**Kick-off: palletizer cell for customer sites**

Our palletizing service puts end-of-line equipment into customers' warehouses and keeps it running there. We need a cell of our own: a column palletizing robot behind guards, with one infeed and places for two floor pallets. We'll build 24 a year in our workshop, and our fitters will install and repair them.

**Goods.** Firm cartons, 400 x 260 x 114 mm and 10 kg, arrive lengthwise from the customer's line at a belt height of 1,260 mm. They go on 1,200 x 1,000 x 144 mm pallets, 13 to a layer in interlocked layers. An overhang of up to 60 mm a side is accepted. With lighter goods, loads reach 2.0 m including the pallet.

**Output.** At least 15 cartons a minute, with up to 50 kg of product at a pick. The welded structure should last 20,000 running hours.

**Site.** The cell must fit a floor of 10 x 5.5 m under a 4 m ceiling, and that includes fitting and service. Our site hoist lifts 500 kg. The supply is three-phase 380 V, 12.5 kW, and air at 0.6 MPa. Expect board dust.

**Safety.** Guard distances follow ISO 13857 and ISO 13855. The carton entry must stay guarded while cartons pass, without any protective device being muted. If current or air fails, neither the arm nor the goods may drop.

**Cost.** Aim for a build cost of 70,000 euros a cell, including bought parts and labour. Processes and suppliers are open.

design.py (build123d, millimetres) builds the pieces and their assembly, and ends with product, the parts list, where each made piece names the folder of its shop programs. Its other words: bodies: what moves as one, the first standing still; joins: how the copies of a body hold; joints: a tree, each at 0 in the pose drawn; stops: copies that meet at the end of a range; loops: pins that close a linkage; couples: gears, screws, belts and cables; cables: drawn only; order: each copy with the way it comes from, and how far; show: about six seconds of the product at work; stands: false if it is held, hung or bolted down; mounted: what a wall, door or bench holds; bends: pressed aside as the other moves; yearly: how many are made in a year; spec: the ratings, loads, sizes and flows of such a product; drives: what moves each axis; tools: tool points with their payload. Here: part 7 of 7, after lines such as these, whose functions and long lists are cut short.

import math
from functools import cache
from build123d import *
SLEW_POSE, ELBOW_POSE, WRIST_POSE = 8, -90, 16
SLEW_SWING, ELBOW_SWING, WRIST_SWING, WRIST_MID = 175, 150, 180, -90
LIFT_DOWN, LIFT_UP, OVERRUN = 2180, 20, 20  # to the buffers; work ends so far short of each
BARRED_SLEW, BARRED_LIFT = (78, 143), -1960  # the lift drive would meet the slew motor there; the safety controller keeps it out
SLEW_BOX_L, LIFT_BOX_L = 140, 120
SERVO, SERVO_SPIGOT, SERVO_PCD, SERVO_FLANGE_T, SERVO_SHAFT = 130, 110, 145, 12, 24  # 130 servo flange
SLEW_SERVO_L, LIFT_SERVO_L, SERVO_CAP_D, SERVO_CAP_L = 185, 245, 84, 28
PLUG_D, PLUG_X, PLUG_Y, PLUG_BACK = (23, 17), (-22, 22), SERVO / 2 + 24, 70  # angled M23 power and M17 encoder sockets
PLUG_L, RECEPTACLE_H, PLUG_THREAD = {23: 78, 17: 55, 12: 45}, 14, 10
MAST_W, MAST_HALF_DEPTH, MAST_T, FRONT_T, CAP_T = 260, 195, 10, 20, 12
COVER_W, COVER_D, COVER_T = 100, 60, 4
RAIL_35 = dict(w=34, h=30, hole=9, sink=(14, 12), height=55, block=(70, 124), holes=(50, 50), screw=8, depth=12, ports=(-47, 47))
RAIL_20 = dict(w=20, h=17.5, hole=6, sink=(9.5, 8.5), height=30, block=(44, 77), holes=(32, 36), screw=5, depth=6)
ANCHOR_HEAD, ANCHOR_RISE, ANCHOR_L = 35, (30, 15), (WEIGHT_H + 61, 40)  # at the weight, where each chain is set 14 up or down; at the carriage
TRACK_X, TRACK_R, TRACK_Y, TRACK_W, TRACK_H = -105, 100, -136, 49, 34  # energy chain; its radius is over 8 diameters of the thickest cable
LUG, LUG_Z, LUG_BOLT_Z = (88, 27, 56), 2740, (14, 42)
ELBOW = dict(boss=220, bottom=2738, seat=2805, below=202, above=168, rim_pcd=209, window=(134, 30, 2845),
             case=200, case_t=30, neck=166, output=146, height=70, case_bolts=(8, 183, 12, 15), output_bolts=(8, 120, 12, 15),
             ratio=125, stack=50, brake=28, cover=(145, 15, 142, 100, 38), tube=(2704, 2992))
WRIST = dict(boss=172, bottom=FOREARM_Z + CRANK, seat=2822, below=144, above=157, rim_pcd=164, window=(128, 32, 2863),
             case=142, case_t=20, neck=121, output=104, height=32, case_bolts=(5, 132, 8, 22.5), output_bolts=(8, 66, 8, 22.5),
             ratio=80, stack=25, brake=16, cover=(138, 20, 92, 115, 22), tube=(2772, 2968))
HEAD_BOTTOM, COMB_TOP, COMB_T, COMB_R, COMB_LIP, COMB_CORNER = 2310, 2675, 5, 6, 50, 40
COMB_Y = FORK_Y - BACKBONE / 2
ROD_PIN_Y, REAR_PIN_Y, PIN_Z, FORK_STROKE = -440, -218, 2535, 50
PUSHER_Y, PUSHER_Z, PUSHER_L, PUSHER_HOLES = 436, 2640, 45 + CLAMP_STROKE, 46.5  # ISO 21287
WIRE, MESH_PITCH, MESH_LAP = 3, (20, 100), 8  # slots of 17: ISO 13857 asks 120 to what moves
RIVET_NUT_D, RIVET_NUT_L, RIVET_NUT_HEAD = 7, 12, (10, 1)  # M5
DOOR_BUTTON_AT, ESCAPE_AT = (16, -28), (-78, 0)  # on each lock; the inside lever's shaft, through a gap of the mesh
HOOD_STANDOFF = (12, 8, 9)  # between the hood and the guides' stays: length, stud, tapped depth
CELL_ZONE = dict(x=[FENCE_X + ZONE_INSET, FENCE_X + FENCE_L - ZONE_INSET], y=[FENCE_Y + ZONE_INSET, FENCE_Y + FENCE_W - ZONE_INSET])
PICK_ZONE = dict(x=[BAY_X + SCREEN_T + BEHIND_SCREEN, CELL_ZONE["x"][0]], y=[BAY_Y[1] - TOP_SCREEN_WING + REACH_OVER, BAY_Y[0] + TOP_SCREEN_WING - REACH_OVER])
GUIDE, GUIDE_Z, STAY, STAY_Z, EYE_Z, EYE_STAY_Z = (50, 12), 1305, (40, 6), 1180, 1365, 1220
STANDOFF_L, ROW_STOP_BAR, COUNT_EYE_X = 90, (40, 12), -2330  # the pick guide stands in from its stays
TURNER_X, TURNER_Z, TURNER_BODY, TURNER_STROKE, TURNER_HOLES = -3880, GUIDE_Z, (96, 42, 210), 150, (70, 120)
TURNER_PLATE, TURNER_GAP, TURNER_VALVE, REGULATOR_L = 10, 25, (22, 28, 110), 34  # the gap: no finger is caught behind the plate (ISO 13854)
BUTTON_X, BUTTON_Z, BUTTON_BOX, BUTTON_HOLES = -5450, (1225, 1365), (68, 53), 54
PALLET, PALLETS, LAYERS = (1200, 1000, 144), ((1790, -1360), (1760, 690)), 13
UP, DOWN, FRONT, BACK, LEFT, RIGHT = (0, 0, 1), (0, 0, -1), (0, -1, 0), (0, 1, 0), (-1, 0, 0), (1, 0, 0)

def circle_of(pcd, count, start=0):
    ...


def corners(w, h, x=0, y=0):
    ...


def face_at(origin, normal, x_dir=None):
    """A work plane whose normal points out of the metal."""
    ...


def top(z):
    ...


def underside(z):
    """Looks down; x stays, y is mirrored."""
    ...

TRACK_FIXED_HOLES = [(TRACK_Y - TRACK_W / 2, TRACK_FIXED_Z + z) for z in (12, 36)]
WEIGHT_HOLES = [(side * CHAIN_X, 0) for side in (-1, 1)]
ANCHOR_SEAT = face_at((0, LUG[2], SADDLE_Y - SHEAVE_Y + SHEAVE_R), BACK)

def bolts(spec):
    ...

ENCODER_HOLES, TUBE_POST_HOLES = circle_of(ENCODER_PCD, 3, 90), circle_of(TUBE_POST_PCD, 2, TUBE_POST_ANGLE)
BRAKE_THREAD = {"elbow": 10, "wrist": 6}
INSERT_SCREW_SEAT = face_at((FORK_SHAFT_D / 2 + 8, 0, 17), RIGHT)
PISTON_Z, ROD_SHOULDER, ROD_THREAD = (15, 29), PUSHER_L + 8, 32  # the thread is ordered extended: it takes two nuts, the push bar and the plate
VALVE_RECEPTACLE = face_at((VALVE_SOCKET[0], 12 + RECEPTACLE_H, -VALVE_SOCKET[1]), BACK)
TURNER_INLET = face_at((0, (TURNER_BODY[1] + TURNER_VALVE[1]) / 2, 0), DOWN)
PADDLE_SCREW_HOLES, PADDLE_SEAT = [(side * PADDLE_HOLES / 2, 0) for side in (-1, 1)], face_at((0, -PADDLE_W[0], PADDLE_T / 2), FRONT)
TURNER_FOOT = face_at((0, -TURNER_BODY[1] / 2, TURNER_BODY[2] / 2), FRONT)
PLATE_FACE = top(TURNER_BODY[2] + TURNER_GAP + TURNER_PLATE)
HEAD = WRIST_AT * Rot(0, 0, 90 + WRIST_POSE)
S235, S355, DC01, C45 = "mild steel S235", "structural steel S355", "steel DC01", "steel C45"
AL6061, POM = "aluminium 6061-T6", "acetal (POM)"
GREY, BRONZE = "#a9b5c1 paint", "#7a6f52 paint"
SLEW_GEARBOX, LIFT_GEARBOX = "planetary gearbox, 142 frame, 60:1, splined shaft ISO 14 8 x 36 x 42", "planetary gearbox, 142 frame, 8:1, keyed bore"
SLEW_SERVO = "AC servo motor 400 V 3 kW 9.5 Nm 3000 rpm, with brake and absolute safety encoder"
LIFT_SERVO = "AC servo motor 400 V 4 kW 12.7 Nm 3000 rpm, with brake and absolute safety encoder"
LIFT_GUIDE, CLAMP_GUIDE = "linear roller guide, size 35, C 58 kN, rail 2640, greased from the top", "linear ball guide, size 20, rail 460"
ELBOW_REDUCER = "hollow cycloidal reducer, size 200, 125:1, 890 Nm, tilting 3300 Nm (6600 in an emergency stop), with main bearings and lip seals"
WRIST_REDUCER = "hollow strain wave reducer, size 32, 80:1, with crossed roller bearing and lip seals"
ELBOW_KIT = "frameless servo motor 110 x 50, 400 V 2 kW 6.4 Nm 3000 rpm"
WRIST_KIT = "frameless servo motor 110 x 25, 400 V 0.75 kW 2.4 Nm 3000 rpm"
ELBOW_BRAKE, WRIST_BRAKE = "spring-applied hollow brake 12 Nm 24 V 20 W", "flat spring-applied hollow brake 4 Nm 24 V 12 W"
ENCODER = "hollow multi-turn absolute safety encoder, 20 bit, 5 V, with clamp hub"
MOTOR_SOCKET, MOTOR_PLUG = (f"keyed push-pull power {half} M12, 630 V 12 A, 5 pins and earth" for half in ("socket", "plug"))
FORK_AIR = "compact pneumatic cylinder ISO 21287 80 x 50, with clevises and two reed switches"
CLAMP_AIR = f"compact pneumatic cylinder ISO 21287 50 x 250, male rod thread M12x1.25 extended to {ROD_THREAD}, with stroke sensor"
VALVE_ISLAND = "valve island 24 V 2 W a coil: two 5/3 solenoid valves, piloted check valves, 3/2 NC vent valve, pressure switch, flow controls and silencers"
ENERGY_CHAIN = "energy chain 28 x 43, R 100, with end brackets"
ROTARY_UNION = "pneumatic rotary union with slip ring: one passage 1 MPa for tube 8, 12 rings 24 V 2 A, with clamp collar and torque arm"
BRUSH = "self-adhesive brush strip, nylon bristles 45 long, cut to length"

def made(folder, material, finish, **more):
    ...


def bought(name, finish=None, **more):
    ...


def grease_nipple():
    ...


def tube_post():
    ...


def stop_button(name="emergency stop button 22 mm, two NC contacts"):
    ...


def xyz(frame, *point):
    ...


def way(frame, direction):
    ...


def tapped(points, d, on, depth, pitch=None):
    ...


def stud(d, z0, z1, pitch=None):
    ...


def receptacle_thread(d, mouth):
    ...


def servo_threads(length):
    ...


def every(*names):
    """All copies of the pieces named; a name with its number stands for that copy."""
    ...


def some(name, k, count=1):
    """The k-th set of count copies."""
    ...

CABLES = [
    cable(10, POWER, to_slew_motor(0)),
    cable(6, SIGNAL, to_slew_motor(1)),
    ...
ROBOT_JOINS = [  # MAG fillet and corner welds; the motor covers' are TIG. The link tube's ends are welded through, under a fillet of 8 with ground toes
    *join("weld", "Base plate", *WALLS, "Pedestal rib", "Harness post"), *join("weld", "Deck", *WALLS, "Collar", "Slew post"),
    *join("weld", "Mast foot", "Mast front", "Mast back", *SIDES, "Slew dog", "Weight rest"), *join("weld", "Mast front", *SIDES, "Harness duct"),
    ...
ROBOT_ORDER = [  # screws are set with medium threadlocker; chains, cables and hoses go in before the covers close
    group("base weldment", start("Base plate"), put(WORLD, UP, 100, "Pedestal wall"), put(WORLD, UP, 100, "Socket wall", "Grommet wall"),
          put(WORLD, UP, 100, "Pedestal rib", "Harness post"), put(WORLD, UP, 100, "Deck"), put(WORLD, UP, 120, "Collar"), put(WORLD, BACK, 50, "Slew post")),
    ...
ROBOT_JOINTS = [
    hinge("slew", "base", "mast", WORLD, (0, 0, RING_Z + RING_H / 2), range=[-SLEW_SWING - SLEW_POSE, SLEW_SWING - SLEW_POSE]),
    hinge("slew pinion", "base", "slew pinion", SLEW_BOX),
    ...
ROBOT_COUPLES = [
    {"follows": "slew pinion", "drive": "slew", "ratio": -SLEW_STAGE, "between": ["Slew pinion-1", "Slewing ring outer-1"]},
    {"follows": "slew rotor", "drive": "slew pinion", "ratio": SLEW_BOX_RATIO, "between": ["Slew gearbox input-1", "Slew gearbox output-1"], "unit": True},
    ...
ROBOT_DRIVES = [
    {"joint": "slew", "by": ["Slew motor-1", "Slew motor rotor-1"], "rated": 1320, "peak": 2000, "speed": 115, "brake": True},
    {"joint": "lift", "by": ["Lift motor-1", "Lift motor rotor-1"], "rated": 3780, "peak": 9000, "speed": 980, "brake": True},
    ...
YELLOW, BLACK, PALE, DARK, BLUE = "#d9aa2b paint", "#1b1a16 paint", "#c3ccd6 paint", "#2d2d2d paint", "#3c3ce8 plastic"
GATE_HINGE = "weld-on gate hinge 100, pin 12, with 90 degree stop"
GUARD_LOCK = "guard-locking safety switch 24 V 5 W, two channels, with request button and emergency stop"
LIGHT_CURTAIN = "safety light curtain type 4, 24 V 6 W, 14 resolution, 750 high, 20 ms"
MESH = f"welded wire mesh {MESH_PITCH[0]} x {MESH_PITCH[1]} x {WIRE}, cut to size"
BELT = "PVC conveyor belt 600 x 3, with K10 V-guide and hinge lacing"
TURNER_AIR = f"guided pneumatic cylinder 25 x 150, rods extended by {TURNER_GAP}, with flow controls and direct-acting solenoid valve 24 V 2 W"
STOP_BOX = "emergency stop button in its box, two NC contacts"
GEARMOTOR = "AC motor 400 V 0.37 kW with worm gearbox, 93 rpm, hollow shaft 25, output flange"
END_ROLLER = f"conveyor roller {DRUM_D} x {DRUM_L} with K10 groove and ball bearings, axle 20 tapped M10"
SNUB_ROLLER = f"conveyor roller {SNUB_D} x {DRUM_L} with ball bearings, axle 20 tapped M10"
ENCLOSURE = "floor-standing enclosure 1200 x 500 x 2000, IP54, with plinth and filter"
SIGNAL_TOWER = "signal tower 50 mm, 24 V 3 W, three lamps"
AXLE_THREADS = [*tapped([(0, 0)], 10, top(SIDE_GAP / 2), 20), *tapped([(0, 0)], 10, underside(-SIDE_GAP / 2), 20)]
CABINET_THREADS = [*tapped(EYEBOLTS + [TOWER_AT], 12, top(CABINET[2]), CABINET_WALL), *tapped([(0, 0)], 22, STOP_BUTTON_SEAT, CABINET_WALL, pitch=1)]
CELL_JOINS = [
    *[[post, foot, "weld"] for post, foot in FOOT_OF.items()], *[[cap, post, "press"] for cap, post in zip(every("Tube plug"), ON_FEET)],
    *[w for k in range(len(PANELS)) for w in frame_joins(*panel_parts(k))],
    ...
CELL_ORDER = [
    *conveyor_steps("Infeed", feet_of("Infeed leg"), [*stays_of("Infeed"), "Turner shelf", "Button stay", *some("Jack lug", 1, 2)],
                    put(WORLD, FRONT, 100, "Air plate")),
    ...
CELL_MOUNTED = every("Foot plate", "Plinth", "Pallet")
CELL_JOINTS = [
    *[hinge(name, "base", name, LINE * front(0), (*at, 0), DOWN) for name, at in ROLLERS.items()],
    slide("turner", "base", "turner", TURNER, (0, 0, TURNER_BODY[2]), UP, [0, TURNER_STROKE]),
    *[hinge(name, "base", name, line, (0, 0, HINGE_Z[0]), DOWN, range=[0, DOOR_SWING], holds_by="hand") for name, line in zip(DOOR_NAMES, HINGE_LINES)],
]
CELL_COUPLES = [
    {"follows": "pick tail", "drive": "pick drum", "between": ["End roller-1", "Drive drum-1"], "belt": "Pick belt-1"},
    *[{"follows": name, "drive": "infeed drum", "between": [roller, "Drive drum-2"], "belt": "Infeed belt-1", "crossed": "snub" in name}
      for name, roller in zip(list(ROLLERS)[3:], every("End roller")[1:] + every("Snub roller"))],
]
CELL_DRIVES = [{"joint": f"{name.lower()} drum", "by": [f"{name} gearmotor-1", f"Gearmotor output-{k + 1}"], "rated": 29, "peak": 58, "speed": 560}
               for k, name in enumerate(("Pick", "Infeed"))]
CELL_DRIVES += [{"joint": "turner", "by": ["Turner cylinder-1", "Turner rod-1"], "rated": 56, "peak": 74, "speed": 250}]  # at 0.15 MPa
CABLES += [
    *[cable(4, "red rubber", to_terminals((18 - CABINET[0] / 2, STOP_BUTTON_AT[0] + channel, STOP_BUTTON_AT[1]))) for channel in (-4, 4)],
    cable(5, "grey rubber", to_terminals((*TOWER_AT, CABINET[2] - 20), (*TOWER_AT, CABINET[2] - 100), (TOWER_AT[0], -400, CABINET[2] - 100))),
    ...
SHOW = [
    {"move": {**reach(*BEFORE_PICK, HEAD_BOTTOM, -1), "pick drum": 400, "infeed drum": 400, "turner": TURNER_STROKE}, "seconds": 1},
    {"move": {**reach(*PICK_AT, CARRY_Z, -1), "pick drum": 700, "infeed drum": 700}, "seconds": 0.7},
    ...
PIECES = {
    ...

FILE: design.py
    "Slew gearbox input": bought(SLEW_GEARBOX, "steel", material="steel", grams=450),
    "Slew gearbox screw": bought("ISO4762 M10x30"),
    "Slew pinion": made("slew_pinion", "case-hardening steel 16MnCr5", "steel"),
    "End washer": made("end_washer", C45, "blackened steel"),
    "Pinion bolt": bought("ISO4017 M12x30"),
    "Slew motor": bought(SLEW_SERVO, GREY, material="aluminium", grams=9500, threads=servo_threads(SLEW_SERVO_L)),
    "Slew motor rotor": bought(SLEW_SERVO, "steel", material="steel", grams=3500),
    "Slew motor screw": bought("ISO4762 M8x25"),
    # Mast
    "Mast foot": made("mast_foot", S355, GREY),
    "Foot screw": bought("ISO4762 M12x45"),
    "Ring nipple": grease_nipple(),
    "Slew dog": made("slew_dog", S355, GREY),
    "Weight rest": made("weight_rest", S355, GREY),
    "Mast front": made("mast_front", S355, GREY),
    "Harness duct": made("harness_duct", S235, GREY),
    "Mast back": made("mast_back", S355, GREY),
    "Mast right side": made("mast_right_side", S355, GREY),
    "Mast left side": made("mast_left_side", S355, GREY),
    "Cover bridge": made("cover_bridge", S355, GREY),
    "Mast cap": made("mast_cap", S235, GREY),
    "Cap screw": bought("ISO7380 M5x20"),
    "Hatch cover": made("hatch_cover", DC01, GREY),
    "Hatch screw": bought("ISO7380 M5x10"),
    "Left front cover": made("left_front_cover", "aluminium 6063-T6", GREY),
    "Right front cover": made("right_front_cover", "aluminium 6063-T6", GREY),
    "Front cover screw": bought("ISO7380 M6x16"),
    "Slot lip": bought(BRUSH, "#a9b5c1 plastic", material="PA6", flexible=True),
    "Side lip": bought(BRUSH, "#a9b5c1 plastic", material="PA6", flexible=True),
    "Lift rail": bought(LIFT_GUIDE, "steel", material="steel", grams=16000),
    "Rail screw": bought("ISO4762 M8x30"),
    "Rack": bought("ground spur rack, module 2.5, 24 x 24 x 2309, hardened", "steel", material="steel", grams=9150),
    "Rack screw": bought("ISO4762 M6x30"),
    "Stop block": made("stop_block", S235, "blackened steel"),
    "Stop screw": bought("ISO4762 M8x80"),
    "Buffer": bought("polyurethane buffer 50 x 18 x 40 with M8 stud", "#c9a227 plastic", material="TPU", grams=55, threads=stud(8, 0, -16)),
    "Limit switch": bought("inductive safety switch M12, flush, 4 mm range, 24 V, two outputs", "nickel", material="brass", grams=25, threads=stud(12, 0, -MAST_T, pitch=1)),
    "Mast grommet": bought("split cable grommet 32 x 10", "black rubber", material="rubber"),
    "Mast cable clip": bought("twin cable clamp DIN 3015-3, group 5D, for 32, with cover plate", "black plastic", material="PP", grams=180),
    "Mast clip bolt": bought("ISO4017 M8x70"),
    "Energy chain": bought(ENERGY_CHAIN, "black plastic", material="PA6", grams=1250, threads=tapped([(z, 0) for _, z in TRACK_FIXED_HOLES], 4, face_at((COVER_T - MAST_W / 2, 0, TRACK_W / 2), LEFT), 10)),
    "Fixed end screw": bought("ISO7380 M4x12"),
    # Counterweight
    "Sheave axle": made("sheave_axle", C45, "blackened steel"),
    "Axle sleeve": made("axle_sleeve", C45, "blackened steel"),
    "Sleeve screw": bought("ISO4026 M8x10"),
    "Sheave bearing inner": bought("ball bearing 6205-2RS", "steel", material="steel", grams=45),
    "Sheave bearing outer": bought("ball bearing 6205-2RS", "steel", material="steel", grams=85),
    "Sheave": made("sheave", C45, "blackened steel"),
    "Weight plate": made("weight_plate", S235, "dark grey paint"),
    "Weight guide": made("weight_guide", POM, "white plastic"),
    "Weight anchor": bought(f"leaf chain anchor bolt M12 x {ANCHOR_L[0]}", "blackened steel", material="steel", threads=stud(12, 0, -ANCHOR_L[0])),
    "Weight washer": bought("ISO7089 M12"),
    "Weight nut": bought("ISO7040 M12"),
    "Setting nut": bought("ISO4032 M12"),
    # Carriage, lift drive and first link
    "Lift block": bought(LIFT_GUIDE, "steel", material="steel", grams=1550, threads=tapped(corners(*RAIL_35["holes"]), 8, top(RAIL_35["height"]), RAIL_35["depth"])),
    "Saddle": made("saddle", S355, GREY),
    "Block screw": bought("ISO4762 M8x20"),
    "Chain lug": made("chain_lug", S355, "blackened steel", threads=tapped(WEIGHT_HOLES, 12, ANCHOR_SEAT, 30) + tapped([(0, z) for z in LUG_BOLT_Z], 10, top(0), LUG[1])),
    "Lug screw": bought("ISO4762 M10x30"),
    "Carriage anchor": bought(f"leaf chain anchor bolt M12 x {ANCHOR_L[1]}", "blackened steel", material="steel", threads=stud(12, 0, -ANCHOR_L[1])),
    "Anchor nut": bought("ISO4032 M12"),
    "Saddle nipple": grease_nipple(),
    "Grease pipe": bought("grease line 4 mm with swivel elbow M6", "brass", material="brass", threads=stud(6, 0, 6)),
    "Energy chain bracket": bought(ENERGY_CHAIN, "black plastic", material="PA6", grams=25),
    "Moving end screw": bought("ISO4762 M5x16"),

    "Pinion bearing outer": bought("ball bearing 6207-2RS", "steel", material="steel", grams=210),
    "Pinion bearing inner": bought("ball bearing 6207-2RS", "steel", material="steel", grams=80),
    "Bearing retainer": made("bearing_retainer", S235, "blackened steel"),
    "Retainer screw": bought("ISO4762 M5x16"),
    "Pinion shaft": made("pinion_shaft", "alloy steel 42CrMo4", "steel"),
    "Pinion circlip": bought("circlip DIN 471 35x1.5", "blackened steel", material="spring steel", flexible=True),
    "Lift key": bought("parallel key DIN 6885 A 10x8x45", "steel", material="steel"),
    "Carriage plate": made("carriage_plate", S355, GREY),
    "Left cheek": made("left_cheek", S355, GREY),
    "Right cheek": made("right_cheek", S355, GREY),
    "Left cheek screw": bought("ISO4762 M10x30"),
    "Right cheek screw": bought("ISO4762 M10x30"),
    "Cheek dowel": bought("hardened pull dowel 10 m6 x 30 to ISO 8735", "steel", material="steel"),
    "Plough": made("plough", POM, "#a9b5c1 plastic"),
    "Plough screw": bought("ISO7380 M5x25"),
    "Link flange": made("link_flange", S355, GREY),
    "Root screw": bought("ISO4762 M12x60"),
    "Root dowel": bought("ISO2338 10x30"),
    "Link tube": made("link_tube", S355, GREY),
    "Link grommet": bought("split cable grommet 32 x 8", "black rubber", material="rubber"),
    "Hand cover": made("hand_cover", DC01, GREY),
    "Hand cover screw": bought("ISO7380 M5x10"),
    "Lift gearbox": bought(LIFT_GEARBOX, GREY, material="steel", grams=9000, threads=tapped(circle_of(SERVO_PCD, 4, 45), 8, top(LIFT_BOX_L), 18)),
    "Lift gearbox output": bought(LIFT_GEARBOX, "steel", material="steel", grams=2900),
    "Lift gearbox input": bought(LIFT_GEARBOX, "steel", material="steel", grams=450),
    "Lift gearbox screw": bought("ISO4762 M10x30"),
    "Lift motor": bought(LIFT_SERVO, GREY, material="aluminium", grams=12500, threads=servo_threads(LIFT_SERVO_L)),
    "Lift motor rotor": bought(LIFT_SERVO, "steel", material="steel", grams=5000),
    "Lift motor screw": bought("ISO4762 M8x25"),
    "Power plug": bought("keyed power plug M23, 630 V 28 A, 3 phases, earth and brake pair", "nickel", material="brass", grams=130, threads=tapped([(0, 0)], PLUG_D[0], top(0), PLUG_THREAD, pitch=1)),
    "Encoder plug": bought("keyed signal plug M17, 12 pins", "nickel", material="brass", grams=60, threads=tapped([(0, 0)], PLUG_D[1], top(0), PLUG_THREAD, pitch=1)),
    # Elbow
    "Elbow boss": made("elbow_boss", S355, GREY),
    "Elbow reducer": bought(ELBOW_REDUCER, "blackened steel", material="steel", grams=5500),
    "Elbow reducer output": bought(ELBOW_REDUCER, "steel", material="steel", grams=7400, threads=tapped(bolts(ELBOW["output_bolts"]), 8, underside(-ELBOW["height"]), 18)),
    "Elbow reducer input": bought(ELBOW_REDUCER, "steel", material="steel", grams=650),
    "Elbow reducer screw": bought("ISO4762 M8x45"),
    "Elbow motor housing": made("elbow_motor_housing", AL6061, "black anodised aluminium"),
    "Elbow motor seal": bought("ORING 97x2"),
    "Elbow motor screw": bought("ISO4762 M6x20"),
    "Elbow stator": bought(ELBOW_KIT, "copper", material="steel", grams=1900),
    "Elbow rotor": bought(ELBOW_KIT, "nickel", material="steel", grams=560),
    "Elbow motor shaft": made("elbow_motor_shaft", C45, "steel"),
    "Elbow bearing outer": bought("ball bearing 6808-2RS", "steel", material="steel", grams=22),
    "Elbow bearing inner": bought("ball bearing 6808-2RS", "steel", material="steel", grams=11),
    "Elbow end shield": made("end_shield", AL6061, "black anodised aluminium"),
    "Elbow shield screw": bought("ISO4762 M4x20"),
    "Elbow brake": bought(ELBOW_BRAKE, "zinc steel", material="steel", grams=1200, threads=tapped(ENCODER_HOLES, 3, top(ELBOW["brake"]), BRAKE_THREAD["elbow"])),
    "Elbow brake disc": bought(ELBOW_BRAKE, "#5a4632 plastic", material="steel", grams=110),
    "Elbow brake screw": bought("ISO4762 M4x35"),
    "Elbow encoder": bought(ENCODER, "#1d6b3a plastic", material="aluminium", grams=70),
    "Elbow encoder ring": bought(ENCODER, "steel", material="steel", grams=60),
    "Elbow encoder screw": bought("ISO4762 M3x20"),
    "Elbow motor socket": bought(MOTOR_SOCKET, "nickel", material="brass", grams=25, threads=stud(12, 0, -10, pitch=1)),
    "Elbow motor plug": bought(MOTOR_PLUG, "black plastic", material="PA6", grams=30),
    "Elbow cable tube": made("elbow_cable_tube", AL6061, "aluminium"),
    "Holder standoff": tube_post(),
    "Tube holder": made("tube_holder", AL6061, "aluminium"),
    "Holder screw": bought("ISO4762 M4x16"),
    "Tube set screw": bought("ISO4026 M4x8"),
    "Coil drum": made("coil_drum", AL6061, "aluminium"),
    "Coil clip": bought("screw-on flat cable clip for a band of 28, cushioned", "stainless steel", material="steel", grams=7),
    "Coil clip screw": bought("ISO7380 M4x8"),
    "Elbow cover rim": made("elbow_cover_rim", S235, GREY),
    "Elbow cover shell": made("elbow_cover_shell", DC01, GREY),
    "Elbow cover lid": made("elbow_cover_lid", DC01, GREY),
    "Elbow cover dome": made("elbow_cover_dome", S235, GREY),
    "Elbow cover screw": bought("ISO7380 M4x12"),
    # Forearm
    "Elbow hub": made("elbow_hub", S355, GREY),
    "Hub bush": bought("dry polymer plain bearing 32 x 36 x 20", "dark grey plastic", material="PA6", grams=6),
    "Hub screw": bought("ISO4762 M8x40"),
    "Hub cover": made("hub_cover", DC01, GREY),
    "Hub cover screw": bought("ISO7380 M5x12"),
    "Forearm side": made("forearm_side", S235, GREY),
    "Forearm hatch side": made("forearm_hatch_side", S235, GREY),
    "Forearm top": made("forearm_top", S235, GREY),
    "Forearm bottom": made("forearm_bottom", S235, GREY),
    # Wrist
    "Wrist boss": made("wrist_boss", S355, GREY),
    "Wrist reducer": bought(WRIST_REDUCER, "blackened steel", material="steel", grams=1700),
    "Wrist reducer output": bought(WRIST_REDUCER, "steel", material="steel", grams=1200, threads=tapped(bolts(WRIST["output_bolts"]), 8, underside(-WRIST["height"]), 18)),
    "Wrist reducer input": bought(WRIST_REDUCER, "steel", material="steel", grams=280),
    "Wrist reducer screw": bought("ISO4762 M5x30"),
    "Wrist motor housing": made("wrist_motor_housing", AL6061, "black anodised aluminium"),
    "Wrist motor seal": bought("ORING 97x2"),
    "Wrist motor screw": bought("ISO4762 M6x20"),
    "Wrist stator": bought(WRIST_KIT, "copper", material="steel", grams=1150),
    "Wrist rotor": bought(WRIST_KIT, "nickel", material="steel", grams=280),
    "Wrist motor shaft": made("wrist_motor_shaft", C45, "steel"),
    "Wrist bearing outer": bought("ball bearing 6808-2RS", "steel", material="steel", grams=22),
    "Wrist bearing inner": bought("ball bearing 6808-2RS", "steel", material="steel", grams=11),
    "Wrist end shield": made("end_shield", AL6061, "black anodised aluminium"),
    "Wrist shield screw": bought("ISO4762 M4x20"),
    "Wrist brake": bought(WRIST_BRAKE, "zinc steel", material="steel", grams=600, threads=tapped(ENCODER_HOLES, 3, top(WRIST["brake"]), BRAKE_THREAD["wrist"])),
    "Wrist brake disc": bought(WRIST_BRAKE, "#5a4632 plastic", material="steel", grams=110),
    "Wrist brake screw": bought("ISO4762 M4x25"),
    "Wrist encoder": bought(ENCODER, "#1d6b3a plastic", material="aluminium", grams=70),
    "Wrist encoder ring": bought(ENCODER, "steel", material="steel", grams=60),
    "Wrist encoder screw": bought("ISO4762 M3x16"),
    "Wrist motor socket": bought(MOTOR_SOCKET, "nickel", material="brass", grams=25, threads=stud(12, 0, -10, pitch=1)),
    "Wrist motor plug": bought(MOTOR_PLUG, "black plastic", material="PA6", grams=30),
    "Wrist cable tube": made("wrist_cable_tube", AL6061, "aluminium"),
    "Rotary union barrel": bought(ROTARY_UNION, "black anodised aluminium", material="aluminium", grams=80),
    "Rotary union stem": bought(ROTARY_UNION, "aluminium", material="aluminium", grams=90),
    "Union standoff": tube_post(),
    "Union screw": bought("ISO7380 M4x8"),
    "Wrist cover rim": made("wrist_cover_rim", S235, GREY),
    "Wrist cover shell": made("wrist_cover_shell", DC01, GREY),
    "Wrist cover lid": made("wrist_cover_lid", DC01, GREY),
    "Wrist cover dome": made("wrist_cover_dome", S235, GREY),
    "Wrist cover screw": bought("ISO7380 M4x12"),
    # Head
    "Tool flange": made("tool_flange", C45, "blackened steel"),
    "Flange screw": bought("ISO4762 M8x35"),
    "Flange dowel": bought("ISO2338 10x30"),
    "Head frame": made("head_frame", AL6061, BRONZE),
    "Head screw": bought("ISO4762 M10x35"),
    "Pillow block": bought("pillow block UCP205", "#2a2622 paint", material="cast iron", grams=680),
    "Pillow insert": bought("pillow block UCP205", "steel", material="steel", grams=110, threads=tapped([(0, 0)], 6, INSERT_SCREW_SEAT, 8)),
    "Insert screw": bought("ISO4026 M6x8"),
    "Pillow screw": bought("ISO4762 M10x30"),
    "Cylinder hanger": made("cylinder_hanger", AL6061, BRONZE),
    "Hanger screw": bought("ISO4762 M10x40"),
    "Fork cylinder": bought(FORK_AIR, "aluminium", material="aluminium", grams=2000),
    "Fork cylinder rod": bought(FORK_AIR, "steel", material="steel", grams=950),
    "Rear pin": bought("clevis pin 16 x 90", "steel", material="steel"),
    "Rod pin": bought("clevis pin 16 x 32", "steel", material="steel"),
    "Rear pin clip": bought("DIN6799 12"),
    "Rod pin clip": bought("DIN6799 12"),
    "Fork reed switch": bought(FORK_AIR, "black plastic", material="PA6", grams=8),
    "Comb": made("comb", S235, BRONZE),
    "Backbone": made("backbone", S235, BRONZE),
    "Fork shaft": made("fork_shaft", S355, BRONZE),
    "Fork arm": made("fork_arm", S235, BRONZE),
    "Fork lever": made("fork_lever", S235, BRONZE),
    "Clamp rail": bought(CLAMP_GUIDE, "steel", material="steel", grams=1020),
    "Clamp rail screw": bought("ISO4762 M5x20"),
    "Pusher bracket": made("pusher_bracket", AL6061, BRONZE),
    "Bracket screw": bought("ISO4762 M8x35"),
    "Clamp cylinder": bought(CLAMP_AIR, "#2a2622 paint", material="aluminium", grams=1570, threads=tapped(corners(PUSHER_HOLES, PUSHER_HOLES), 8, underside(0), 18)),
    "Clamp clevis": bought("rear clevis ISO 15552 AB6, size 50", "aluminium", material="aluminium"),
    "Cylinder screw": bought("ISO4762 M8x25"),
    "Clamp pin": bought("clevis pin 16 x 45", "steel", material="steel"),
    "Clamp pin clip": bought("DIN6799 12"),
    "Valve island": bought(VALVE_ISLAND, "light grey plastic", material="aluminium", grams=800, threads=receptacle_thread(12, VALVE_RECEPTACLE)),
    "Valve plug": bought("keyed signal plug M12, 12 pins", "nickel", material="brass", grams=25, threads=tapped([(0, 0)], 12, top(0), PLUG_THREAD, pitch=1)),
    "Valve screw": bought("ISO7380 M5x35"),
    "Clamp block": bought(CLAMP_GUIDE, "steel", material="steel", grams=300, threads=tapped(corners(*RAIL_20["holes"]), 5, top(RAIL_20["height"]), RAIL_20["depth"])),
    "Clamp plate": made("clamp_plate", S235, BRONZE),
    "Clamp rib": made("clamp_rib", S235, BRONZE),
    "Push bar": made("push_bar", S235, BRONZE),
    "Jaw tube": made("jaw_tube", S235, BRONZE),
    "Jaw gusset": made("jaw_gusset", S235, BRONZE),
    "Grip pad": made("grip_pad", "rubber NR", "#6f664c rubber"),
    "Clamp screw": bought("ISO4762 M5x8"),
    "Clamp cylinder rod": bought(CLAMP_AIR, "steel", material="steel", grams=600, threads=stud(12, ROD_SHOULDER, ROD_SHOULDER + ROD_THREAD, pitch=1.25)),
    "Rod nut": bought("ISO4035 M12x1.25"),
    # Fence and doors
    "Foot plate": made("foot_plate", S235, "#8d9195 paint"),
    "Fence post": made("fence_post", S235, BLACK),
    "Bay post": made("bay_post", S235, BLACK),
    "Bay rail": made("bay_rail", S235, YELLOW),
    "Bay screen": made("bay_screen", "PET", "clear"),
    "Screen washer": bought("ISO7089 M5"),
    "Screen screw": bought("ISO7380 M5x16"),
    "Top screen": made("top_screen", "PET", "clear"),
    "Top screen washer": bought("ISO7089 M5"),
    "Top screen screw": bought("ISO7380 M5x20"),
    "Door post": made("door_post", S235, BLACK),
    "Tube plug": bought("ribbed plug for square tube 60 x 5", "black plastic", material="LDPE", grams=15),
    "Panel stile": made("panel_stile", S235, YELLOW),
    "Wide rail": made("wide_rail", S235, YELLOW),
    "Wide mesh": bought(MESH, BLACK, material=S235),
    "Short rail": made("short_rail", S235, YELLOW),
    "Short mesh": bought(MESH, BLACK, material=S235),
    "Narrow rail": made("narrow_rail", S235, YELLOW),
    "Narrow mesh": bought(MESH, BLACK, material=S235),
    "Panel screw": bought("ISO4762 M5x10"),
    "Door header": made("door_header", S235, YELLOW),
    "Hinge leaf": bought(GATE_HINGE, BLACK, material=S235),
    "Lock plate": made("lock_plate", S235, BLACK),
    "Door lock": bought(GUARD_LOCK, "#d6d23a plastic", material="PA6-GF30", grams=550, threads=tapped([DOOR_BUTTON_AT], 22, top(40), 18, pitch=1)),
    "Door stop button": stop_button(GUARD_LOCK),
    "Lock screw": bought("ISO4762 M6x50"),
    "Hinge stile": made("hinge_stile", S235, YELLOW),
    "Lock stile": made("lock_stile", S235, YELLOW),
    "Door rail": made("wide_rail", S235, YELLOW),
    "Door mesh": bought(MESH, BLACK, material=S235),
    "Hinge eye": bought(GATE_HINGE, YELLOW, material=S235),
    "Door handle": bought("handle with locking pin for the guard lock", "#2b2d30 plastic", material="PA6-GF30", grams=700, threads=tapped([ESCAPE_AT], 8, underside(WIRE + 1), 16)),
    "Rivet nut": bought("blind rivet nut M5, flat head", "zinc steel", material="steel", threads=tapped([(0, 0)], 5, underside(-RIVET_NUT_L), 7)),
    "Handle screw": bought("ISO4762 M5x60"),
    "Escape lever": bought("escape release for the guard lock's handle", "#c0281e plastic", material="PA6-GF30", grams=120, threads=stud(8, 0, 12)),
    "Curtain sender": bought(f"sender of a {LIGHT_CURTAIN}", BLACK, material="aluminium", grams=1000),
    "Curtain receiver": bought(f"receiver of a {LIGHT_CURTAIN}", BLACK, material="aluminium", grams=1000),
    "Curtain screw": bought("ISO4762 M5x35"),
    # Conveyors
    "Pick leg": made("conveyor_leg", S235, PALE),
    "Infeed leg": made("infeed_leg", S235, DARK),
    "Pick cross brace": made("cross_brace", S235, PALE),
    "Pick long brace": made("pick_long_brace", S235, PALE),
    "Pick side": made("pick_side", S235, "#b4b4b2 paint"),
    "Pick bed": made("pick_bed", S235, "#b4b4b2 paint"),
    "Pick bearer": made("bed_bearer", S235, "#b4b4b2 paint"),
    "Pick belt": bought(BELT, "#1f9e2c rubber", material="rubber"),
    "Pick gearmotor": bought(GEARMOTOR, "#1c8a28 paint", material="aluminium", grams=9500),
    "Infeed cross brace": made("cross_brace", S235, DARK),
    "Infeed long brace": made("infeed_long_brace", S235, PALE),
    "Infeed side": made("infeed_side", S235, "#b4b4b2 paint"),
    "Infeed bed": made("infeed_bed", S235, "#b4b4b2 paint"),
    "Infeed bearer": made("bed_bearer", S235, "#b4b4b2 paint"),
    "Infeed belt": bought(BELT, "#9a968e rubber", material="rubber"),
    "Infeed gearmotor": bought(GEARMOTOR, "#1c8a28 paint", material="aluminium", grams=9500),
    "Gearmotor output": bought(GEARMOTOR, "steel", material="steel", grams=900),
    "Drive drum": bought("conveyor drive pulley 100 x 610, lagged, with K10 groove, keyed shaft 25", "steel", material="steel", grams=9500),
    "Flange bearing": bought("flange bearing UCF205", "#2a2622 paint", material="cast iron", grams=680),
    "Flange insert": bought("flange bearing UCF205", "steel", material="steel", grams=110),
    "Gearmotor bolt": bought("ISO4017 M10x25"),
    "Bearing bolt": bought("ISO4017 M10x25"),
    "End roller": bought(END_ROLLER, "zinc steel", material="steel", grams=4900),
    "End roller axle": bought(END_ROLLER, "steel", material="steel", threads=AXLE_THREADS),
    "Snub roller": bought(SNUB_ROLLER, "zinc steel", material="steel", grams=3900),
    "Snub roller axle": bought(SNUB_ROLLER, "steel", material="steel", threads=AXLE_THREADS),
    "Near roller bolt": bought("ISO4762 M10x25"),
    "Far roller bolt": bought("ISO4762 M10x25"),
    "Jack lug": made("jack_lug", S235, "#b4b4b2 paint"),
    "Jack screw": bought("ISO4017 M6x50"),
    "Nip guard": made("nip_guard", DC01, "#b4b4b2 paint"),
    "Tail guard": made("tail_guard", DC01, "#b4b4b2 paint"),
    "Guard screw": bought("ISO7380 M5x12"),
    "Transfer plate": made("transfer_plate", S235, "#b4b4b2 paint"),
    "Transfer screw": bought("ISO7380 M5x12"),
    "End cover": made("end_cover", S235, "#b4b4b2 paint"),
    "Cover spacer": bought("spacer sleeve 5.3 x 10 x 8", "zinc steel", material="steel"),
    "End cover screw": bought("ISO7380 M5x20"),
    "Drive cover": made("drive_cover", S235, BRONZE),
    "Drive cover screw": bought("ISO7380 M5x12"),
    "Pick stay": made("pick_stay", S235, "#b4b4b2 paint"),
    "Guide stay": made("guide_stay", S235, "#b4b4b2 paint"),
    "Eye stay": made("eye_stay", S235, "#b4b4b2 paint"),
    "Standoff": bought("hexagon standoff M5 x 90, male and female", "zinc steel", material="steel", threads=[*stud(5, 0, -10), *tapped([(0, 0)], 5, top(STANDOFF_L), 14)]),
    "Pick guide": made("pick_guide", "HDPE", "#dfe6f2 plastic"),
    "Infeed guide": made("infeed_guide", "HDPE", "#2f8a3c plastic"),
    "Entry guide": made("entry_guide", "HDPE", "#2f8a3c plastic"),
    "Throat guide": made("throat_guide", "HDPE", "#2f8a3c plastic"),
    "Near guide screw": bought("ISO7380 M5x16"),
    "Far guide screw": bought("ISO7380 M5x16"),
    "Funnel": made("funnel", "HDPE", "#9a968e plastic"),
    "Funnel screw": bought("ISO7380 M5x30"),
    "Hood": made("hood", "PET", "clear"),
    "Hood standoff": bought("hexagon standoff M5 x 12, male and female", "zinc steel", material="steel",
                            threads=[*stud(5, 0, -HOOD_STANDOFF[1]), *tapped([(0, 0)], 5, top(HOOD_STANDOFF[0]), HOOD_STANDOFF[2])]),
    "Hood washer": bought("ISO7089 M5"),
    "Hood screw": bought("ISO7380 M5x16"),
    "Turner shelf": made("turner_shelf", S235, "#b4b4b2 paint"),
    "Turner cylinder": bought(TURNER_AIR, "aluminium", material="aluminium", grams=1700,
                              threads=tapped(corners(*TURNER_HOLES), 6, TURNER_FOOT, 12) + tapped([(0, 0)], 10, TURNER_INLET, 9, pitch=1)),
    "Turner rod": bought(TURNER_AIR, "steel", material="steel", grams=1200, threads=tapped(PADDLE_SCREW_HOLES, 6, PLATE_FACE, TURNER_PLATE)),
    "Turner screw": bought("ISO4762 M6x16"),
    "Paddle": made("paddle", "HDPE", "#2f8a3c plastic"),
    "Paddle bush": bought("headed bush DIN 172 A 6.6 x 20", "steel", material="steel", grams=14),
    "Paddle screw": bought("ISO4762 M6x30"),
    "Turner regulator": bought("in-line pressure regulator M10x1, preset and sealed at 0.15 MPa", "nickel", material="brass", grams=45, threads=stud(10, 0, -7, pitch=1)),
    "Air plate": made("air_plate", S235, "#b4b4b2 paint"),
    "Air unit": bought("air service unit G3/8 with lockable shut-off valve, safety exhaust valve 24 V 3 W and pressure switch", "light grey plastic", material="aluminium", grams=2400),
    "Air unit screw": bought("ISO4762 M6x10"),
    "Button stay": made("button_stay", S235, "#b4b4b2 paint"),
    "Button box": bought(STOP_BOX, "#d6d23a plastic", material="PC", grams=130, threads=tapped([(0, 0)], 22, top(BUTTON_BOX[1]), 18, pitch=1)),
    "Button box screw": bought("ISO4762 M4x60"),
    "Infeed stop button": stop_button(STOP_BOX),
    "Row stop": made("row_stop", S235, DARK),
    "Photo eye": bought("photoelectric sensor M12, diffuse, 24 V PNP", "nickel", material="brass", grams=30, threads=stud(12, 0, -STAY[1], pitch=1)),
    # Goods and cabinet
    "Pack": bought("filled carton, 10 kg", BLUE, material="card", grams=10000, prop=True),
    "Pallet": bought("block pallet 1200 x 1000", "pine", material="pine", prop=True),
    "Stack": bought("stack of filled cartons", BLUE, material="card", grams=LAYERS * 13 * 10000, prop=True),
    "Plinth": bought(ENCLOSURE, DARK, material="steel", grams=18000),
    "Cabinet": bought(ENCLOSURE, "#d7d7d5 paint", material="steel", grams=170000, threads=CABINET_THREADS),
    "Eyebolt": bought("eyebolt DIN 580 M12", "zinc steel", material="steel", threads=stud(12, 0, -20)),
    "Stop button": stop_button(),
    "Signal tower": bought(SIGNAL_TOWER, "light grey plastic", material="PC", threads=stud(12, 0, -20)),
    "Green lamp": bought(SIGNAL_TOWER, "#1f9e2c plastic", material="PC", grams=45),
    "Amber lamp": bought(SIGNAL_TOWER, "#e8b21c plastic", material="PC", grams=45),
    "Red lamp": bought(SIGNAL_TOWER, "#b0231c plastic", material="PC", grams=45),
}
BODIES = {
    "base": every("Base plate"),
    "mast": every("Slewing ring outer", "Mast foot", "Foot screw", "Mast front", "Mast back", "Mast right side", "Mast left side", "Cover bridge", "Mast cap",
                  "Cap screw", "Hatch cover", "Hatch screw", "Left front cover", "Right front cover", "Front cover screw", "Slot lip", "Side lip", "Lift rail",
                  "Rail screw", "Rack", "Rack screw", "Stop block", "Stop screw", "Buffer", "Limit switch", "Mast grommet", "Energy chain", "Fixed end screw",
                  "Sheave axle", "Axle sleeve", "Sleeve screw", "Sheave bearing inner", "Ring nipple", "Slew dog", "Weight rest",
                  "Harness duct", "Mast cable clip", "Mast clip bolt"),
    "slew pinion": every("Slew gearbox output", "Slew pinion", "End washer", "Pinion bolt"),
    "slew rotor": every("Slew gearbox input", "Slew motor rotor"),
    "sheave": every("Sheave bearing outer", "Sheave"),
    "counterweight": every("Weight plate", "Weight guide", "Weight anchor", "Weight washer", "Weight nut", "Setting nut"),
    "arm": every("Lift block", "Saddle", "Block screw", "Chain lug", "Lug screw", "Carriage anchor", "Energy chain bracket", "Moving end screw",
                 "Pinion bearing outer", "Bearing retainer", "Retainer screw", "Carriage plate", "Left cheek", "Right cheek", "Left cheek screw", "Right cheek screw",
                 "Anchor nut", "Saddle nipple", "Grease pipe", "Link flange", "Root screw", "Root dowel", "Hand cover-1", *some("Hand cover screw", 0, 4),
                 "Cheek dowel", "Plough", "Plough screw", "Link tube", "Link grommet", "Lift gearbox", "Lift gearbox screw", "Lift motor", "Lift motor screw",
                 "Power plug-2", "Encoder plug-2", "Elbow boss", "Elbow reducer", "Elbow reducer screw", "Elbow motor housing", "Elbow motor seal",
                 "Elbow motor screw", "Elbow stator", "Elbow bearing outer", "Elbow end shield", "Elbow shield screw", "Elbow brake", "Elbow brake screw",
                 "Elbow encoder", "Elbow encoder screw", "Elbow motor socket", "Elbow cover rim", "Elbow cover shell", "Elbow cover lid", "Elbow cover dome",
                 "Elbow cover screw", "Elbow motor plug", "Elbow cable tube", "Holder standoff", "Tube holder", "Holder screw", "Tube set screw",
                 "Coil drum", "Coil clip-1", "Coil clip screw-1"),
    "lift pinion": every("Pinion bearing inner", "Pinion shaft", "Pinion circlip", "Lift key", "Lift gearbox output"),
    "lift rotor": every("Lift gearbox input", "Lift motor rotor"),
    "forearm": every("Elbow reducer output", "Hub bush", "Elbow hub", "Hub screw", "Hub cover", "Hub cover screw", "Forearm side", "Forearm top",
                     "Forearm bottom", "Wrist boss", "Wrist reducer", "Wrist reducer screw", "Wrist motor housing", "Wrist motor seal", "Wrist motor screw",
                     "Wrist stator", "Wrist bearing outer", "Wrist end shield", "Wrist shield screw", "Wrist encoder", "Wrist encoder screw",
                     "Wrist motor socket", "Wrist cover rim", "Wrist cover shell", "Wrist cover lid", "Wrist cover dome", "Wrist cover screw", "Wrist motor plug",
                     "Wrist brake", "Wrist brake screw", "Forearm hatch side", "Hand cover-2", *some("Hand cover screw", 1, 4),
                     "Coil clip-2", "Coil clip screw-2", "Rotary union stem", "Union standoff", "Union screw"),
    "elbow rotor": every("Elbow reducer input", "Elbow rotor", "Elbow motor shaft", "Elbow bearing inner", "Elbow brake disc", "Elbow encoder ring"),
    "head": every("Wrist reducer output", "Wrist cable tube", "Tool flange", "Flange screw", "Flange dowel", "Head frame", "Head screw", "Pillow block",
                  "Pillow screw", "Cylinder hanger", "Hanger screw", "Clamp rail", "Clamp rail screw", "Pusher bracket", "Bracket screw", "Clamp cylinder",
                  "Clamp clevis", "Cylinder screw", "Clamp pin", "Clamp pin clip", "Valve island", "Valve plug", "Valve screw", "Rotary union barrel"),
    "wrist rotor": every("Wrist reducer input", "Wrist rotor", "Wrist motor shaft", "Wrist bearing inner", "Wrist brake disc", "Wrist encoder ring"),
    "fork": every("Pillow insert", "Insert screw", "Comb", "Backbone", "Fork shaft", "Fork arm", "Fork lever"),
    "fork barrel": every("Fork cylinder", "Rear pin", "Rear pin clip", "Fork reed switch"),
    "fork rod": every("Fork cylinder rod", "Rod pin", "Rod pin clip"),
    "clamp": every("Clamp block", "Clamp plate", "Clamp rib", "Push bar", "Jaw tube", "Jaw gusset", "Grip pad", "Clamp screw", "Clamp cylinder rod", "Rod nut"),
    "near door": every("Hinge stile-1", "Lock stile-1", "Door rail-1", "Door rail-2", "Door rail-3", "Door mesh-1", "Hinge eye-1", "Hinge eye-2",
                       "Door handle-1", "Rivet nut-1", "Rivet nut-2", "Handle screw-1", "Handle screw-2", "Escape lever-1"),
    "far door": every("Hinge stile-2", "Lock stile-2", "Door rail-4", "Door rail-5", "Door rail-6", "Door mesh-2", "Hinge eye-3", "Hinge eye-4",
                      "Door handle-2", "Rivet nut-3", "Rivet nut-4", "Handle screw-3", "Handle screw-4", "Escape lever-2"),
    "turner": every("Turner rod", "Paddle", "Paddle bush", "Paddle screw"),
    "pick drum": every("Gearmotor output-1", "Drive drum-1", "Flange insert-1"),
    "infeed drum": every("Gearmotor output-2", "Drive drum-2", "Flange insert-2"),
    "pick tail": every("End roller-1"),
    "infeed tail": every("End roller-2"),
    "infeed head": every("End roller-3"),
    "first snub": every("Snub roller-1"),
    "second snub": every("Snub roller-2"),
}

product = {
    "name": "Column palletizer cell",
    "yearly": 24,
    "pieces": PIECES,
    "bodies": BODIES,
    "joins": ROBOT_JOINS + CELL_JOINS,
    "joints": ROBOT_JOINTS + CELL_JOINTS,
    "stops": [{"joint": "lift", "at": -LIFT_DOWN, "between": ["Saddle-1", "Buffer-1"]}, {"joint": "lift", "at": LIFT_UP, "between": ["Saddle-1", "Buffer-3"]},
              *[{"joint": "slew", "at": side * SLEW_SWING - SLEW_POSE, "between": ["Slew dog-1", "Stop sleeve-1"]} for side in (-1, 1)]],
    "loops": [{"between": ["fork rod", "fork"], "at": xyz(HEAD, 0, ROD_PIN_Y, PIN_Z), "axis": way(HEAD, LEFT)}],
    "couples": ROBOT_COUPLES + CELL_COUPLES,
    "drives": ROBOT_DRIVES + CELL_DRIVES,
    "tools": [{"on": "Head frame-1", "at": xyz(HEAD, 0, COMB_Y + 200, HEAD_BOTTOM + 55), "payload_kg": 50}],
    "bends": [[lip, passing] for lip in every("Slot lip") for passing in every("Plough", "Plough screw", "Pinion shaft")]
             + [[f"Side lip-{k + 1}", passing] for k, side in enumerate(("Left", "Right"))
                for passing in every("Saddle", f"{side} cheek screw", *some("Cheek dowel", k, 2), *some("Saddle nipple", k, 3))],
    "cables": CABLES,
    "order": ROBOT_ORDER + CELL_ORDER,
    "show": SHOW,
    "stands": False,
    "mounted": ["Base plate-1", *CELL_MOUNTED],
    "spec": {
        "grams": 2350000,
        "volts": 380,
        "watts": 12500,
        "mates": [["Tool flange-1", "PCD 125"]],
        "safe_position": {  # the safety controller's limits (EN 61800-5-2, PL d); joint values count from the pose as drawn
            "watches": ["slew", "lift", "elbow", "wrist"],
            "keep_inside": [CELL_ZONE, PICK_ZONE],
            "barred": {"slew": [angle - SLEW_POSE for angle in BARRED_SLEW], "lift": [-LIFT_DOWN, BARRED_LIFT]},
        },
    },
}
